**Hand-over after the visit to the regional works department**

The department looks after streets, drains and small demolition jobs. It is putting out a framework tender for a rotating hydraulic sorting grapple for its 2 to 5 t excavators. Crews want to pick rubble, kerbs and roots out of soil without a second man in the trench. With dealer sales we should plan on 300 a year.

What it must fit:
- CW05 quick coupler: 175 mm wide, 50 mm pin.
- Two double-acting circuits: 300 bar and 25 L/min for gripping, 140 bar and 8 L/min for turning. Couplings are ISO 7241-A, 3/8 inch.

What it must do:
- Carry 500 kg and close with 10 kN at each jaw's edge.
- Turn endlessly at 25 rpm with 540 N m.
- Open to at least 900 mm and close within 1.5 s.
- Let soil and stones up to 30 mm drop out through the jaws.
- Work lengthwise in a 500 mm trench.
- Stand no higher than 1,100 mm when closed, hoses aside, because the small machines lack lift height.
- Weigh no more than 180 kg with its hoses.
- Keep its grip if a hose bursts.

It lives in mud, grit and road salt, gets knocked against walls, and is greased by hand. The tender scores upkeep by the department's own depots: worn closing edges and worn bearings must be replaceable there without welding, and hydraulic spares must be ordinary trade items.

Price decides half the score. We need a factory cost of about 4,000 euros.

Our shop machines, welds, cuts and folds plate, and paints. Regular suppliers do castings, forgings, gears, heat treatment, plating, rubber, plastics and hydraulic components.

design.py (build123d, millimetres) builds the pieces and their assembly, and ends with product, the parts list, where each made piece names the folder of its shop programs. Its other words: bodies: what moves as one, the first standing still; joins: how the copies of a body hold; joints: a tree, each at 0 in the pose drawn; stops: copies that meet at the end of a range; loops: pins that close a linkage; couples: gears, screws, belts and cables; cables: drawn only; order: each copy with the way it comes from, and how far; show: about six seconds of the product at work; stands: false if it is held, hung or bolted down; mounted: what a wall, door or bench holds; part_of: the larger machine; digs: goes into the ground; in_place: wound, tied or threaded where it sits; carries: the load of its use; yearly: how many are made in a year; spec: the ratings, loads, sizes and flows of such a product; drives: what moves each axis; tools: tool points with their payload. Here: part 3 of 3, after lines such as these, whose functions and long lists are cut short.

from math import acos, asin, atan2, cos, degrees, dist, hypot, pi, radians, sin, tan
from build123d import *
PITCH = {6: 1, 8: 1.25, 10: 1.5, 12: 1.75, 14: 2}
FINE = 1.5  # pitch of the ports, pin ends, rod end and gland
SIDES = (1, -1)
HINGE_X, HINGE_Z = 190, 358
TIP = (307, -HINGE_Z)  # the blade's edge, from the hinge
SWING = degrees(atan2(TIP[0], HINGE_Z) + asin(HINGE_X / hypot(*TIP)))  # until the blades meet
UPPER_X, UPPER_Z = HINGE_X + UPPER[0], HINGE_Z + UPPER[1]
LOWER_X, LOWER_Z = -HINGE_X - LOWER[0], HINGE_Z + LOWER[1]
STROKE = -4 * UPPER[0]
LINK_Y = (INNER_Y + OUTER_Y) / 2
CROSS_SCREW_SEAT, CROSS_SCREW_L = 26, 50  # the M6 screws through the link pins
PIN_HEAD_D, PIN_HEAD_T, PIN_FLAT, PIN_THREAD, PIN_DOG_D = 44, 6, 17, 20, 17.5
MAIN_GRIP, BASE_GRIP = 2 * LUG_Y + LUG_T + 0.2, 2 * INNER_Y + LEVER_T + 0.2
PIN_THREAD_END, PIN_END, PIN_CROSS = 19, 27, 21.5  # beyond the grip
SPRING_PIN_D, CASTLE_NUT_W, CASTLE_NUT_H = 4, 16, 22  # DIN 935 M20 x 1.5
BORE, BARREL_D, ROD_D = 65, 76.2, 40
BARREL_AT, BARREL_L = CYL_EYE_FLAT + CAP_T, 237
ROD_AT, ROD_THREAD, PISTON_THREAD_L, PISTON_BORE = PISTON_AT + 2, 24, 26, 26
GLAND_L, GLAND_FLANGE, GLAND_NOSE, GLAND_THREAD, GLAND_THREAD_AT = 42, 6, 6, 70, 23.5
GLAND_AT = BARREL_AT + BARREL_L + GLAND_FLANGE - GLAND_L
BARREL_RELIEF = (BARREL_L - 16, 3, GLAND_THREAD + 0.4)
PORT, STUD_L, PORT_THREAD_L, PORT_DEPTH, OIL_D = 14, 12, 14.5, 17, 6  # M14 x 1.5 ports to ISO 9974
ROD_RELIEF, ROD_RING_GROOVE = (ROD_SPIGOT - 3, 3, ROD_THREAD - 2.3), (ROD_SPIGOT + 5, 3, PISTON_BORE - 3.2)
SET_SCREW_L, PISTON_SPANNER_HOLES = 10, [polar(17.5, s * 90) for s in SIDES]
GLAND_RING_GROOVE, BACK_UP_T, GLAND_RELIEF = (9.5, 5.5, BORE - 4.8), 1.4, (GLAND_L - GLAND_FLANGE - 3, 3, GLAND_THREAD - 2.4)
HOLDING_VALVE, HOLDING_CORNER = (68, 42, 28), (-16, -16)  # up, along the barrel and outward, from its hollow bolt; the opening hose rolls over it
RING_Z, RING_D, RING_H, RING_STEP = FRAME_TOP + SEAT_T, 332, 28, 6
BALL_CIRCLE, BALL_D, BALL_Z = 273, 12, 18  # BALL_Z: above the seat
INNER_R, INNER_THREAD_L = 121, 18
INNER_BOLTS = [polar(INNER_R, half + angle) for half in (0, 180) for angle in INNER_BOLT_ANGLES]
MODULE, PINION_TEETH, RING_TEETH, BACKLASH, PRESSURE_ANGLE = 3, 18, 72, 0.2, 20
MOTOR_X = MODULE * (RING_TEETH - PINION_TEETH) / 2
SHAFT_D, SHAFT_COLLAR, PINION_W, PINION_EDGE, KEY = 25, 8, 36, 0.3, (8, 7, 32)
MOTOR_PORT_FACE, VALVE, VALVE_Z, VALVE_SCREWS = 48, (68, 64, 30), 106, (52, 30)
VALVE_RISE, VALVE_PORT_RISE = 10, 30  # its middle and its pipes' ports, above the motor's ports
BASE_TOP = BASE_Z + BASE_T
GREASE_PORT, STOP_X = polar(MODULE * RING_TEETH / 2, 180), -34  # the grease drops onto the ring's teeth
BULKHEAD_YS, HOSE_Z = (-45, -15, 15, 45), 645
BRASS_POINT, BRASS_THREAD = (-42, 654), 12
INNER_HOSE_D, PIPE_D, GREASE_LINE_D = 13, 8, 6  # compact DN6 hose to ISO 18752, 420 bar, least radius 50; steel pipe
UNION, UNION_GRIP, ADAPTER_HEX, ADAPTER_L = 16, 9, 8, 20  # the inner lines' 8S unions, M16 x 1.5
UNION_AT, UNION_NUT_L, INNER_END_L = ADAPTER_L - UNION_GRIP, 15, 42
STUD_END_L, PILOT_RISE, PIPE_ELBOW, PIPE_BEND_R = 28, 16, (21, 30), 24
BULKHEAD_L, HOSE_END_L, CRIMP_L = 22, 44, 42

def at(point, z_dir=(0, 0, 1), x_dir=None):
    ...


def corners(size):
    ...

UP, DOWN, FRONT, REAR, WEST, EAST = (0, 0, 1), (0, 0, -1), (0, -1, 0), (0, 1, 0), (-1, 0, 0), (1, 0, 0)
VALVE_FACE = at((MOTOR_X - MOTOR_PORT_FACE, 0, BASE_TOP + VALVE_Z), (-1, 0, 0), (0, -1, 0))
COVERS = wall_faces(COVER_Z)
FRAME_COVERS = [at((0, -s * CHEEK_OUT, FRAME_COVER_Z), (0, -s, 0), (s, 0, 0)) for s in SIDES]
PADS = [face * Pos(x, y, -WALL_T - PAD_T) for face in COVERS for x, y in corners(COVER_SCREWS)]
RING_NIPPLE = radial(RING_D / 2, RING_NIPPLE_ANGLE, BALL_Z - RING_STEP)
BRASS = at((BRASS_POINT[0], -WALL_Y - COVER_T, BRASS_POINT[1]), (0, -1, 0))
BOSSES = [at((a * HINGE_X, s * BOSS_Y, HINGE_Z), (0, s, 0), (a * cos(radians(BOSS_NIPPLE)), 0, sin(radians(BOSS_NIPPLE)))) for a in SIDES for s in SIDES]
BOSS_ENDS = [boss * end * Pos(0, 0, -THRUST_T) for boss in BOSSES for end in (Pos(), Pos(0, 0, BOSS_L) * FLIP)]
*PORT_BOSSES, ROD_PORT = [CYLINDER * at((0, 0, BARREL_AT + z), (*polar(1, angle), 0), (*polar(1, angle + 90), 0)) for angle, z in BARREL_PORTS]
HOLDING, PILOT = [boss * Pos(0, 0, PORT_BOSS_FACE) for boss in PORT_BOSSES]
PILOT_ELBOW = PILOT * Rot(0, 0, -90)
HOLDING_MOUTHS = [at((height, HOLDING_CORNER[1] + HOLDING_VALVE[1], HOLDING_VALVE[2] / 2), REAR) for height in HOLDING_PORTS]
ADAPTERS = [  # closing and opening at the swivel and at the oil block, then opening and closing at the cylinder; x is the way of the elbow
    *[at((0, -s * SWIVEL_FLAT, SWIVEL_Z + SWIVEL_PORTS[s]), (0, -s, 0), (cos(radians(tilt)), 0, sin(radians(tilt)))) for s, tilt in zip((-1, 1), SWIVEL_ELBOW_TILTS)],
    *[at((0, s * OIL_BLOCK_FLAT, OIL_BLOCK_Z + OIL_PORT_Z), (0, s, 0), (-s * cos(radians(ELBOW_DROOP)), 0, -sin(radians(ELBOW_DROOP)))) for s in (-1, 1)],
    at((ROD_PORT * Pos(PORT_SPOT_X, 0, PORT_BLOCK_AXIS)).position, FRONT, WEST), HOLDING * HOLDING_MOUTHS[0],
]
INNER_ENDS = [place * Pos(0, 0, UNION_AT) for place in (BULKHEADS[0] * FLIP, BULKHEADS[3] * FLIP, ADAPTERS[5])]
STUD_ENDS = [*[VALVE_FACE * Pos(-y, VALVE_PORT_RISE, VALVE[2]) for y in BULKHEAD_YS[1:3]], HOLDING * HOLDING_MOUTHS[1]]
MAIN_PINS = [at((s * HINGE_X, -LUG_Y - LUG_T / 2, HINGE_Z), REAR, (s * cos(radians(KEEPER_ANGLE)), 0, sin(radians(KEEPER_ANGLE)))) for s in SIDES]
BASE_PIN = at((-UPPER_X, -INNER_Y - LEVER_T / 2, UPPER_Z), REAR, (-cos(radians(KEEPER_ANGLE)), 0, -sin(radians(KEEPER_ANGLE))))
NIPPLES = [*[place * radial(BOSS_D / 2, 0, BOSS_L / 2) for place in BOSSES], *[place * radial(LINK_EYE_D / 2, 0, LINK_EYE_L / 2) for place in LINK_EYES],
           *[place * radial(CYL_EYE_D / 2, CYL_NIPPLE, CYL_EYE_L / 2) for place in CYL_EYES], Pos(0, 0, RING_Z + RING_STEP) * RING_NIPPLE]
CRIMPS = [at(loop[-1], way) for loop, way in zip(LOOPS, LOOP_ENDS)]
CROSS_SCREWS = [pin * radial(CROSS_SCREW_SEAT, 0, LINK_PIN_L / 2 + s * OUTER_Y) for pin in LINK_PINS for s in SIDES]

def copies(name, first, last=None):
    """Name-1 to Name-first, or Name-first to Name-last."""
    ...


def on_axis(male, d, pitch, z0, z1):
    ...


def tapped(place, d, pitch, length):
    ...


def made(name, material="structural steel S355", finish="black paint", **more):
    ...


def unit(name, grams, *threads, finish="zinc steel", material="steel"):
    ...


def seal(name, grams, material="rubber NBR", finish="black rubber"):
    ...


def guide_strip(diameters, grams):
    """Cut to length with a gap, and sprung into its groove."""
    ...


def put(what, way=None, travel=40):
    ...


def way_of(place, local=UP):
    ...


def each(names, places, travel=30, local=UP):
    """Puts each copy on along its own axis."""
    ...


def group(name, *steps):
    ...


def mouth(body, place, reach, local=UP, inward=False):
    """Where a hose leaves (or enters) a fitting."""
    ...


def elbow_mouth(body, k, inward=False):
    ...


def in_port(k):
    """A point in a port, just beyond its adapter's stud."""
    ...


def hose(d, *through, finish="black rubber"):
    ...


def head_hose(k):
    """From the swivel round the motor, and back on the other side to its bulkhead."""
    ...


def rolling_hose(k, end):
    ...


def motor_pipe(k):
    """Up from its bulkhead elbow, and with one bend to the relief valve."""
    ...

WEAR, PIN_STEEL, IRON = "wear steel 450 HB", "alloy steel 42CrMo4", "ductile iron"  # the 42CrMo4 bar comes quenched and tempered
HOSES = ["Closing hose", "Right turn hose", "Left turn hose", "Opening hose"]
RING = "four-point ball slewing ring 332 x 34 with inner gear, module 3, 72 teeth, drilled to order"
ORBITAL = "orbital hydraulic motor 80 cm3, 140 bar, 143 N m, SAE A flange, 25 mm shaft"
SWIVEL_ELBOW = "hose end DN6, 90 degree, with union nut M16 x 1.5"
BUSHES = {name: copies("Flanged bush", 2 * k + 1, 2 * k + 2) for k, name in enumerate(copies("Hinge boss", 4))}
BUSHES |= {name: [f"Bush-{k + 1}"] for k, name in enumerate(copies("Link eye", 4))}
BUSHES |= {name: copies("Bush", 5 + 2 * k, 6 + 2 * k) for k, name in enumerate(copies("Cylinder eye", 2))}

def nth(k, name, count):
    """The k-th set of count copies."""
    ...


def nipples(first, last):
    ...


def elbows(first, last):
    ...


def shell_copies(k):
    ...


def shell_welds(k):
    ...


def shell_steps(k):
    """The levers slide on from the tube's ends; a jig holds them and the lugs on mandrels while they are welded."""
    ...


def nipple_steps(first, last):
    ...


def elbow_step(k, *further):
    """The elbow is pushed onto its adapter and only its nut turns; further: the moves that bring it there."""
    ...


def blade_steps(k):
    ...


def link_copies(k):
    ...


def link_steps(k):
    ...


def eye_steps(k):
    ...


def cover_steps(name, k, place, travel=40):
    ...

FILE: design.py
def hose_steps(k, coupling, cap):
    """A hose is crimped and capped on the bench, then screwed on by its union nut."""
    way, name = way_of(CRIMPS[k]), HOSES[k].lower()
    return [group(name, put(f"{HOSES[k]}-1"), put(f"Hose end-{k + 1}", EAST, 25), put(f"Crimp end-{k + 1}", way, 25), put(coupling, way, 20), put(cap, way, 70)), put(f"@{name}", WEST, 10)]


WELDS = [  # MAG fillet welds. Each cheek's outer bead is broken for 30 beside its seat screw; the base cap's bead is dressed flush, to pass between the levers.
    *[(hook, "Head plate-1") for hook in copies("Hook", 2)],
    *[(wall, plate) for wall in ("Housing wall-1", "Drum wall-1") for plate in ("Base plate-1", "Top flange-1")], ("Drum wall-1", "Housing wall-1"),
    *[(pad, "Housing wall-1") for pad in copies("Thread pad", len(PADS))],
    *[(piece, "Frame top-1") for piece in (*copies("Ring seat", 2), "Oil block-1", *copies("Cheek", 2))],
    *[(f"{name}-{k + 1}", f"Cheek-{k % 2 + 1}") for name, count in (("Edge strip", 4), ("Hinge boss", 4), ("Rail", 2)) for k in range(count)],
    *shell_welds(0), *shell_welds(1), ("Keeper-3", "Double lever-1"),
    *[(f"Link eye-{k + 1}", f"Link bar-{k // 2 + 1}") for k in range(4)],
    *[(piece, "Barrel-1") for piece in ("Base cap-1", "Port block-1", *copies("Port boss", 2))], ("Cylinder eye-1", "Base cap-1"), ("Cylinder eye-2", "Rod-1"),
]
PRESS_FITS = [
    *[(bush, seat) for seat, bushes in BUSHES.items() for bush in bushes],
    *[(dowel, "Top flange-1") for dowel in copies("Head dowel", 2)], ("Dowel-1", "Inner race-1"), ("Dowel-2", "Inner race-1"), ("Dowel-3", "Base plate-1"),
    ("Spring pin-1", "Main pin-1"), ("Spring pin-2", "Main pin-2"), ("Spring pin-3", "Base pin-1"),
    ("Ring seal-1", "Outer race-1"),  # both lip seals come fitted in the bought ring
    # The dust caps are pushed on by hand and come off for coupling up
    ("Red bung-1", "Coupling socket-1"), ("Blue bung-1", "Coupling socket-2"), ("Red cap-1", "Coupling plug-1"), ("Blue cap-1", "Coupling plug-2"),
    *zip(copies("Nipple cap", len(NIPPLES)), copies("Grease nipple", len(NIPPLES))),
]
MOTOR_FACE = Pos(-MOTOR_X, 0, -BASE_TOP) * VALVE_FACE
SHAFT_END = 0.5 - SHAFT_COLLAR - PINION_W
STUD, UNION_NUT = on_axis(True, PORT, FINE, 0, -STUD_L), on_axis(False, UNION, FINE, 0, UNION_GRIP)
THROUGH_COVER = on_axis(True, UNION, FINE, 0, BULKHEAD_L)
GRIP_BAR = 300
PUSH = GRIP_BAR / 10 * pi * BORE ** 2 / 4
CLOSING_FORCE, CLOSED_ARM = 10000, (hypot(*TIP) ** 2 - HINGE_X ** 2) ** 0.5
RATIO = RING_TEETH / PINION_TEETH

product = {
    "name": "Rotating hydraulic sorting grapple",
    "yearly": 300,
    "part_of": "excavator",
    "stands": False,
    "mounted": copies("Hook", 2),
    "digs": copies("Blade", 2),
    "pieces": {
        **made("Hook"), **made("Head plate"), **made("Top flange"), **made("Housing wall"), **made("Thread pad"), **made("Drum wall"), **made("Base plate"),
        **made("Front cover"), **made("Rear cover"), **made("Port cover"),
        **made("Pinion", "case-hardening steel 16MnCr5", "blackened steel"), **made("End washer", finish="zinc steel"),
        **made("Swivel rotor", "steel C45", "chrome"), **made("Swivel housing", IRON, "blackened steel"), **made("Swivel cap", finish="zinc steel"),
        **made("Frame top"), **made("Ring seat"), **made("Oil block"), **made("Cheek"), **made("Edge strip"), **made("Hinge boss"), **made("Rail"),
        **made("Floor plate", WEAR), **made("Frame cover"),
        **made("Cross tube", WEAR), **made("Side plate", WEAR), **made("Rib", WEAR), **made("Long rib", WEAR), **made("Cross strip", WEAR), **made("Blade carrier", WEAR), **made("Blade", WEAR),
        **made("Inner lever", WEAR), **made("Double lever", WEAR),  # their upper eyes carry the cylinder
        **made("Outer lever"), **made("Lower lever"), **made("Hinge lug"), **made("Keeper"),
        **made("Main pin", PIN_STEEL, "blackened steel", threads=[on_axis(True, PIN_THREAD, FINE, MAIN_GRIP + 5, MAIN_GRIP + PIN_THREAD_END)]),
        **made("Base pin", PIN_STEEL, "blackened steel", threads=[on_axis(True, PIN_THREAD, FINE, BASE_GRIP + 5, BASE_GRIP + PIN_THREAD_END)]),
        **made("Link pin", PIN_STEEL, "blackened steel"),
        **made("Bush", "case-hardening steel 16MnCr5", "blackened steel"), **made("Flanged bush", "case-hardening steel 16MnCr5", "blackened steel"),
        **made("Link bar"), **made("Link eye"), **made("Cylinder eye"), **made("Base cap"), **made("Port boss"), **made("Port block"),
        **made("Barrel", threads=[on_axis(False, GLAND_THREAD, FINE, sum(BARREL_RELIEF[:2]), BARREL_L)]),
        **made("Gland", IRON, "blackened steel", threads=[on_axis(True, GLAND_THREAD, FINE, GLAND_THREAD_AT, GLAND_RELIEF[0])]),
        **made("Rod", PIN_STEEL, "chrome", threads=[on_axis(True, ROD_THREAD, FINE, 0, ROD_RELIEF[0])]),
        **made("Piston", IRON, "cast iron", threads=[on_axis(False, ROD_THREAD, FINE, 0, PISTON_THREAD_L)]),
        "Outer race": unit(RING, 5400, tapped(RING_NIPPLE, 6, 1, 8), finish="black paint"),
        "Inner race": unit(RING, 4750, *[tapped(at((x, y, 0), DOWN), 10, PITCH[10], INNER_THREAD_L) for x, y in INNER_BOLTS], finish="blackened steel"),
        "Motor": unit(ORBITAL, 5200, *[tapped(MOTOR_FACE * Pos(x, y), 8, PITCH[8], 14) for x, y in corners(VALVE_SCREWS)], finish="dark grey paint", material="cast iron"),
        "Motor shaft": unit(ORBITAL, 500, on_axis(False, 8, PITCH[8], SHAFT_END, SHAFT_END + 20), finish="steel"),
        "Relief valve": unit("crossover relief valve block 170 bar, 20 L/min", 950, *[tapped(Pos(y, VALVE_PORT_RISE, VALVE[2]), PORT, FINE, PORT_THREAD_L) for y in BULKHEAD_YS[1:3]]),
        "Holding valve": unit("load-holding valve for a hollow bolt: pilot check 4 to 1 and two vented reliefs, 40 L/min, set to 330 bar for closing and to 200 bar at 25 L/min for opening", 600,
                              *[tapped(port, PORT, FINE, PORT_THREAD_L) for port in HOLDING_MOUTHS], finish="black paint"),
        "Hollow bolt": unit("hollow bolt M14 x 1.5 x 40", 55, on_axis(True, PORT, FINE, 4 - HOLDING_VALVE[2], -HOLDING_VALVE[2] - STUD_L)),
        "Key": unit("parallel key DIN 6885 A 8 x 7 x 32", 13, finish="steel"),
        "V-ring": seal("slewing ring lower lip seal 270", 25), "Ring seal": seal("slewing ring lip seal 274", 15),
        "Swivel seal": seal("rotary seal for a groove 40 x 46 x 4, 400 bar", 2, "TPU", "blue plastic"),
        "Piston seal": seal("piston seal for a groove 65 x 54 x 4.2", 5, "TPU", "blue plastic"), "Rod seal": seal("rod seal for a groove 40 x 48 x 6", 4, "TPU", "blue plastic"),
        "Wiper": seal("wiper seal ISO 6195 A 40 x 48 x 4 x 7", 3, "TPU", "blue plastic"), "Back-up ring": seal("back-up ring 60.2 x 65 x 1.4", 1, "TPU", "white plastic"),
        "Piston guide ring": guide_strip("65 x 62", 6), "Rod guide ring": guide_strip("40 x 43", 4),
        # The O-rings are NBR of 90 Shore A. Screws are class 10.9; they, the piston and the gland are set with thread locker, unless a nut locks them.
        "Face O-ring": {"bought": "ORING 8x2"}, "Valve O-ring": {"bought": "ORING 15x2"}, "Gland O-ring": {"bought": "ORING 60x3"}, "Rod O-ring": {"bought": "ORING 22.5x2"},
        "Stud adapter": unit("straight adapter 8S, M14 x 1.5 stud", 38, STUD, on_axis(True, UNION, FINE, ADAPTER_HEX, ADAPTER_L)),
        "Elbow": unit(SWIVEL_ELBOW, 55), "Elbow nut": unit(SWIVEL_ELBOW, 18, UNION_NUT), "Inner hose end": unit("straight hose end DN6 with union nut M16 x 1.5", 50, UNION_NUT),
        "Stud end": unit("straight pipe coupling 8S with its nut, M14 x 1.5 stud", 45, STUD), "Pilot elbow": unit("adjustable pipe elbow 8S with its nut, M14 x 1.5 stud", 80, STUD),
        "Bulkhead fitting": unit("bulkhead coupling 8S, M16 x 1.5", 65, THROUGH_COVER, on_axis(True, UNION, FINE, -ADAPTER_HEX, -ADAPTER_L)),
        "Bulkhead elbow": unit("bulkhead elbow 8S, M16 x 1.5, with its pipe nut", 105, THROUGH_COVER),
        "Bulkhead nut": unit("bulkhead lock nut M16 x 1.5", 10, on_axis(False, UNION, FINE, 0, 6)),
        "Hose end": unit("hose end DN8 with union nut M16 x 1.5", 70, UNION_NUT),
        **{name: seal("hydraulic hose EN 857 2SC DN8, 350 bar, 1.35 m", 400) for name in HOSES},
        "Crimp end": unit("hose end DN8, M16 x 1.5 male", 75, on_axis(True, UNION, FINE, CRIMP_L, CRIMP_L + 10)),
        "Coupling socket": unit("quick coupling socket ISO 7241-A 3/8", 220, on_axis(False, UNION, FINE, 0, 11)),
        "Coupling plug": unit("quick coupling plug ISO 7241-A 3/8", 90, on_axis(False, UNION, FINE, 0, 11)),
        "Red bung": seal("dust bung 3/8 with strap, red", 12, "TPE", "red plastic"), "Blue bung": seal("dust bung 3/8 with strap, blue", 12, "TPE", "#2f86d6 plastic"),
        "Red cap": seal("dust cap 3/8 with strap, red", 12, "TPE", "red plastic"), "Blue cap": seal("dust cap 3/8 with strap, blue", 12, "TPE", "#2f86d6 plastic"),
        "Grease nipple": unit("grease nipple DIN 71412 A M6 x 1", 3, on_axis(True, 6, 1, 0, -5)), "Nipple cap": seal("grease nipple cap, yellow", 0.5, "TPE", "yellow plastic"),
        "Grease point": unit("bulkhead grease nipple M12 x 1.5 for 6 mm line", 35, on_axis(True, BRASS_THREAD, FINE, 0, -13), finish="brass", material="brass"),
        "Grease point nut": {"bought": "ISO4035 M12x1.5"},
        "Grease line fitting": unit("grease line fitting 6 mm, M8 stud", 10, on_axis(True, 8, PITCH[8], 0, -7), finish="brass", material="brass"),
        "Head bolt": {"bought": "ISO4762 M14x45", "finish": "zinc steel"}, "Head washer": {"bought": "ISO7089 M14"},
        "Head nut": unit("lock nut ISO 7040 M14, class 10", 27, on_axis(False, 14, PITCH[14], 0, 17)),
        "Head dowel": {"bought": "ISO2338 10x18"}, "Dowel": {"bought": "ISO2338 8x18"},
        "Cover screw": {"bought": "ISO4762 M8x16", "finish": "zinc steel"}, "Cover washer": unit("large washer ISO 7093 M8", 6), "Floor screw": {"bought": "ISO7380 M8x16"},
        "Ring screw": {"bought": "ISO4762 M10x30"}, "Seat screw": {"bought": "ISO4762 M10x35"}, "Motor screw": {"bought": "ISO4762 M12x30"}, "Valve screw": {"bought": "ISO4762 M8x40"},
        "Swivel screw": {"bought": "ISO4762 M8x130"}, "Pinion screw": {"bought": "ISO7380 M8x20"},
        "Blade screw": {"bought": "ISO10642 M12x45", "finish": "black paint"},
        "Blade nut": unit("lock nut ISO 7040 M12, class 10", 18, on_axis(False, 12, PITCH[12], 0, 14.9), finish="black paint"),
        "Blade washer": unit("large washer ISO 7093 M12", 22, finish="black paint"),
        "Pin washer": {"bought": "ISO7089 M20", "finish": "blackened steel"}, "Spring pin": unit("spring pin ISO 8752 4 x 28", 2, finish="blackened steel"),
        "Castle nut": unit("castle nut DIN 935 M20 x 1.5", 70, on_axis(False, PIN_THREAD, FINE, 0, CASTLE_NUT_W), finish="blackened steel"),
        "Cross screw": {"bought": f"ISO4762 M6x{CROSS_SCREW_L}"}, "Set screw": {"bought": f"ISO4026 M6x{SET_SCREW_L}"},
    },
    "bodies": {
        "head": ["Base plate-1"],
        "pinion": ["Motor shaft-1", "Key-1", "Pinion-1", "End washer-1", "Pinion screw-1"],
        "frame": ["Frame top-1", *copies("Ring seat", 2), "Oil block-1", *copies("Cheek", 2), *copies("Edge strip", 4), *copies("Hinge boss", 4), *copies("Rail", 2), "Floor plate-1",
                  *copies("Floor screw", 6), *copies("Frame cover", 2), *copies("Cover washer", 13, 20), *copies("Cover screw", 13, 20), "Inner race-1", "V-ring-1", *copies("Seat screw", 12),
                  *copies("Dowel", 2), "Swivel rotor-1", "Swivel cap-1", *copies("Swivel screw", 2), *copies("Face O-ring", 3, 4), *copies("Stud adapter", 3, 4), *elbows(3, 4),
                  *copies("Flanged bush", 8), *nipples(1, 4)],
        "right shell": shell_copies(0),
        "left shell": shell_copies(1) + ["Base pin-1", "Keeper-3", "Pin washer-3", "Castle nut-3", "Spring pin-3"],
        "rear link": link_copies(0),
        "front link": link_copies(1),
        "barrel": ["Barrel-1", "Base cap-1", "Cylinder eye-1", *BUSHES["Cylinder eye-1"], *nipples(9, 9), *copies("Port boss", 2), "Port block-1", "Holding valve-1", *copies("Valve O-ring", 2),
                   "Hollow bolt-1", "Stud end-3", "Pilot elbow-1", *copies("Stud adapter", 5, 6), *elbows(5, 5), "Inner hose end-3",
                   "Gland-1", "Gland O-ring-1", "Back-up ring-1", "Rod guide ring-1", "Rod seal-1", "Wiper-1"],
        "rod": ["Rod-1", "Cylinder eye-2", *BUSHES["Cylinder eye-2"], *nipples(10, 10), "Rod O-ring-1", "Piston-1", "Piston seal-1", "Piston guide ring-1", "Set screw-1"],
    },
    "joins": [[a, b, "weld"] for a, b in WELDS] + [[a, b, "press"] for a, b in PRESS_FITS]
             + [[f"{name}-1", f"{end}-{k + 1}", "crimp"] for k, name in enumerate(HOSES) for end in ("Hose end", "Crimp end")],
    "joints": [
        {"name": "rotation", "type": "hinge", "on": "head", "moves": "frame", "at": [0, 0, RING_Z + BALL_Z], "axis": UP},
        {"name": "motor", "type": "hinge", "on": "head", "moves": "pinion", "at": [MOTOR_X, 0, BASE_TOP], "axis": UP},
        {"name": "grip", "type": "hinge", "on": "frame", "moves": "right shell", "at": [HINGE_X, 0, HINGE_Z], "axis": REAR, "range": [0, SWING]},
        # The next four hinges have no stops of their own: the loops set their travel.
        {"name": "left shell", "type": "hinge", "on": "frame", "moves": "left shell", "at": [-HINGE_X, 0, HINGE_Z], "axis": FRONT},
        *[{"name": link, "type": "hinge", "on": "right shell", "moves": link, "at": [UPPER_X, s * LINK_Y, UPPER_Z], "axis": REAR} for s, link in zip(SIDES, ("rear link", "front link"))],
        {"name": "cylinder base", "type": "hinge", "on": "left shell", "moves": "barrel", "at": [-UPPER_X, 0, UPPER_Z], "axis": REAR},
        {"name": "stroke", "type": "slide", "on": "barrel", "moves": "rod", "at": [GLAND_AT - UPPER_X, 0, UPPER_Z], "axis": EAST, "range": [0, STROKE]},
    ],
    "loops": [
        *[{"between": [link, "left shell"], "at": [LOWER_X, s * LINK_Y, LOWER_Z], "axis": REAR} for s, link in zip(SIDES, ("rear link", "front link"))],
        {"between": ["rod", "right shell"], "at": [UPPER_X, 0, UPPER_Z], "axis": REAR},
    ],
    "couples": [{"follows": "motor", "drive": "rotation", "ratio": RATIO, "between": ["Pinion-1", "Inner race-1"]}],
    "stops": [{"joint": "stroke", "at": 0, "between": ["Piston-1", "Base cap-1"]}, {"joint": "stroke", "at": STROKE, "between": copies("Blade", 2)}],
    "drives": [
        {"joint": "rotation", "by": ["Motor-1", "Motor shaft-1"], "rated": 540, "peak": 650, "speed": 150},  # the peak is at the relief setting
        {"joint": "stroke", "by": ["Barrel-1", "Piston-1"], "rated": round(PUSH), "peak": round(PUSH), "speed": 125},  # closing; it opens with 41% of this force, at 200 bar
    ],
    "tools": [{"on": "Blade-1", "at": [HINGE_X + TIP[0], 0, 0], "payload_kg": 500}],
    # The carrier supplies oil only; nothing is electric, and centring its valves or raising its lockout stops both drives.
    # Grip, 300 bar and 25 L/min: outer couplings, bulkheads 1 and 4, swivel, oil block, two rolling hoses, the cylinder.
    # The closing hose ends at the holding valve, which is bolted to the barrel and shuts the cap end until a steel pilot line from the rod end opens it.
    # Its reliefs keep both ends under 330 bar, also with a coupling left open, and the rod end to 200 bar when opening stalls at 25 L/min.
    # Rotation, 140 bar and 8 L/min: inner couplings, bulkheads 2 and 3, steel pipes, crossover relief valve, motor.
    "cables": [
        head_hose(0), head_hose(1), motor_pipe(0), motor_pipe(1),
        rolling_hose(0, mouth("barrel", INNER_ENDS[2], INNER_END_L, inward=True)), rolling_hose(1, elbow_mouth("barrel", 4, True)),
        hose(PIPE_D, mouth("barrel", STUD_ENDS[2], STUD_END_L), mouth("barrel", PILOT_ELBOW * Pos(0, 0, PILOT_RISE), STUD_END_L, EAST, True), finish="zinc steel"),
        hose(GREASE_LINE_D, mouth("head", BRASS, 24, DOWN), ("head", (-75, -40, 632), (-1, 1.5, 0)), ("head", (*GREASE_PORT, BASE_TOP + 16), DOWN), finish="clear"),
    ],
    # Each weldment is machined and painted between its last weld and its first bush, dowel or screw.
    "order": [
        put("Base plate-1"), put("Housing wall-1", UP), *[put(nth(k, "Thread pad", 4), way_of(face, DOWN), 15) for k, face in enumerate(COVERS)],
        put("Drum wall-1", UP), put("Top flange-1", UP),
        put(copies("Head dowel", 2), UP), put("Dowel-3", UP), put("Grease line fitting-1", UP),
        group("slewing ring", put(["Outer race-1", "Inner race-1"]), put("Ring seal-1", UP), put(copies("Dowel", 2), DOWN), *nipple_steps(11, 11)),
        put("@slewing ring", DOWN, 60), put(copies("Ring screw", 12), DOWN, 50), put("V-ring-1", DOWN),
        group("frame", put("Frame top-1"), put("Ring seat-1", UP), put("Ring seat-2", UP), put("Oil block-1", UP, 60), put(copies("Cheek", 2), DOWN), put(copies("Rail", 2), DOWN),
              *each(copies("Hinge boss", 4), BOSSES), put(copies("Edge strip", 2), EAST), put(copies("Edge strip", 3, 4), WEST),
              *each(copies("Flanged bush", 8), BOSS_ENDS, 40, DOWN), *nipple_steps(1, 4), *each(copies("Stud adapter", 3, 4), ADAPTERS[2:], 15),
              *[elbow_step(k, [0, 0, -60], [0, s * 60, -160]) for k, s in zip((2, 3), SIDES)]),
        put("@frame", DOWN, 60), put(copies("Seat screw", 12), DOWN, 50),
        group("swivel", put("Swivel housing-1"), put(copies("Swivel seal", 3), UP, 70), *each(copies("Stud adapter", 2), ADAPTERS, 15), elbow_step(0), elbow_step(1),
              put("Swivel rotor-1", DOWN, 70), put(copies("Face O-ring", 3, 4), DOWN, 10)),
        put("@swivel", UP, 230), put("Swivel cap-1", UP, 110), put(copies("Swivel screw", 2), UP, 230),
        group("motor", put(["Motor-1", "Motor shaft-1"]), put("Key-1", EAST, 15), put("Pinion-1", DOWN), put("End washer-1", DOWN), put("Pinion screw-1", DOWN),
              put(copies("Face O-ring", 2), WEST, 10), put("Relief valve-1", WEST), put(copies("Valve screw", 4), WEST, 55), put(copies("Stud end", 2), WEST, 20)),
        put("@motor", UP, 240), put(copies("Motor screw", 2), UP, 190),
        group("rod", put("Rod-1"), put("Cylinder eye-2", EAST), *eye_steps(1),
              group("gland", put("Gland-1"), {"put": ["Rod guide ring-1"], "in_place": "wound"}, put("Rod seal-1", EAST), put("Wiper-1", EAST), put("Back-up ring-1", WEST), put("Gland O-ring-1", WEST)),
              put("@gland", WEST, 250), put("Rod O-ring-1", WEST),
              group("piston", put("Piston-1"), put("Piston seal-1", EAST), {"put": ["Piston guide ring-1"], "in_place": "opened"}), put("@piston", WEST, 50), put("Set screw-1", REAR, 15)),
        # The barrel is threaded and honed with its bosses and block welded on, and then gets its cap.
        group("cylinder", put("Barrel-1"), *each(copies("Port boss", 2), PORT_BOSSES), put("Port block-1", UP), put("Base cap-1", WEST), put("Cylinder eye-1", WEST), *eye_steps(0),
              put("@rod", EAST, 250), put("Pilot elbow-1", way_of(PILOT), 15), put("Stud adapter-5", FRONT, 15),
              group("holding valve", put("Holding valve-1"), put("Stud adapter-6", EAST, 15), put("Stud end-3", EAST, 15), put("Valve O-ring-1", FRONT, 10), put("Valve O-ring-2", REAR, 10)),
              put("@holding valve", REAR), put("Hollow bolt-1", REAR, 45)),
        shell_steps(0), shell_steps(1), link_steps(0), link_steps(1),
        group("jaws", put("@left shell"), put("@cylinder", EAST, 80), put("Base pin-1", FRONT, 290), put("Pin washer-3", REAR), put("Castle nut-3", REAR), put("Spring pin-3", way_of(BASE_PIN, EAST), 30),
              put("@rear link", DOWN, 120), put("@front link", DOWN, 120), put("Link pin-2", FRONT, 310), put("@right shell", EAST, 120), put("Link pin-1", FRONT, 310),
              *each(copies("Cross screw", 4), CROSS_SCREWS, 55)),
        put("@jaws", DOWN, 220), put(copies("Main pin", 2), FRONT, 390),
        put(copies("Pin washer", 2), REAR), put(copies("Castle nut", 2), REAR), *each(copies("Spring pin", 2), MAIN_PINS, 35, WEST),
        elbow_step(4), put("Inner hose end-3", EAST, 10),
        put("Floor plate-1", DOWN, 60), put(copies("Floor screw", 6), DOWN, 20), *blade_steps(0), *blade_steps(1),
        group("port cover", put("Port cover-1"), put(copies("Bulkhead fitting", 2) + copies("Bulkhead elbow", 2), EAST), put(copies("Bulkhead nut", 4), WEST)),
        group("front cover", put("Front cover-1"), put("Grease point-1", FRONT), put("Grease point nut-1", REAR)),
        # The swivel's two hoses are led round the motor once it is bolted down.
        # The motor's pipes drop into their elbows, and enter the valve as the port cover goes home. All four lines are tightened from above, through the top flange.
        *cover_steps("@port cover", 2, COVERS[2], 60), {"put": copies("Inner hose end", 2), "path": [[UNION_GRIP + 1, 0, 0], [0, 0, 130]]},
        *cover_steps("@front cover", 0, COVERS[0]), *cover_steps("Rear cover-1", 1, COVERS[1]),
        *cover_steps("Frame cover-1", 3, FRAME_COVERS[0]), *cover_steps("Frame cover-2", 4, FRAME_COVERS[1]),
        group("hook head", put("Head plate-1"), put(copies("Hook", 2), UP)),
        put("@hook head", UP), put(copies("Head washer", 10), UP, 10), put(copies("Head bolt", 10), UP, 55), put(copies("Head nut", 10), DOWN, 25),
        *hose_steps(3, "Coupling socket-2", "Blue bung-1"), *hose_steps(2, "Coupling plug-2", "Blue cap-1"),
        *hose_steps(1, "Coupling plug-1", "Red cap-1"), *hose_steps(0, "Coupling socket-1", "Red bung-1"),
    ],
    "show": [{"move": {"stroke": STROKE}, "seconds": 1.4}, {"move": {"rotation": 180}, "seconds": 1.6}, {"move": {"stroke": 0}, "seconds": 1.2}, {"move": {"rotation": 360}, "seconds": 1.6}],
    "carries": [{"on": copies("Blade", 2), "newtons": 5000}],
    "spec": {
        "grams": 163000,
        "work": [{"drive": "stroke", "by": "fluid", "out": "grip", "travel": 64, "newtons": round(2 * CLOSING_FORCE * CLOSED_ARM), "rated": round(PUSH)}],
        "flows": [{"of": "oil", "bar": GRIP_BAR, "in": in_port(k), "out": in_port(k + 2), "bore": 4} for k in (0, 1)],
        "loads": [{"in": "Barrel-1", "bar": GRIP_BAR}, {"in": "Swivel housing-1", "bar": GRIP_BAR}, {"joint": "rotation", "newton_metres": 540}],
    },
}
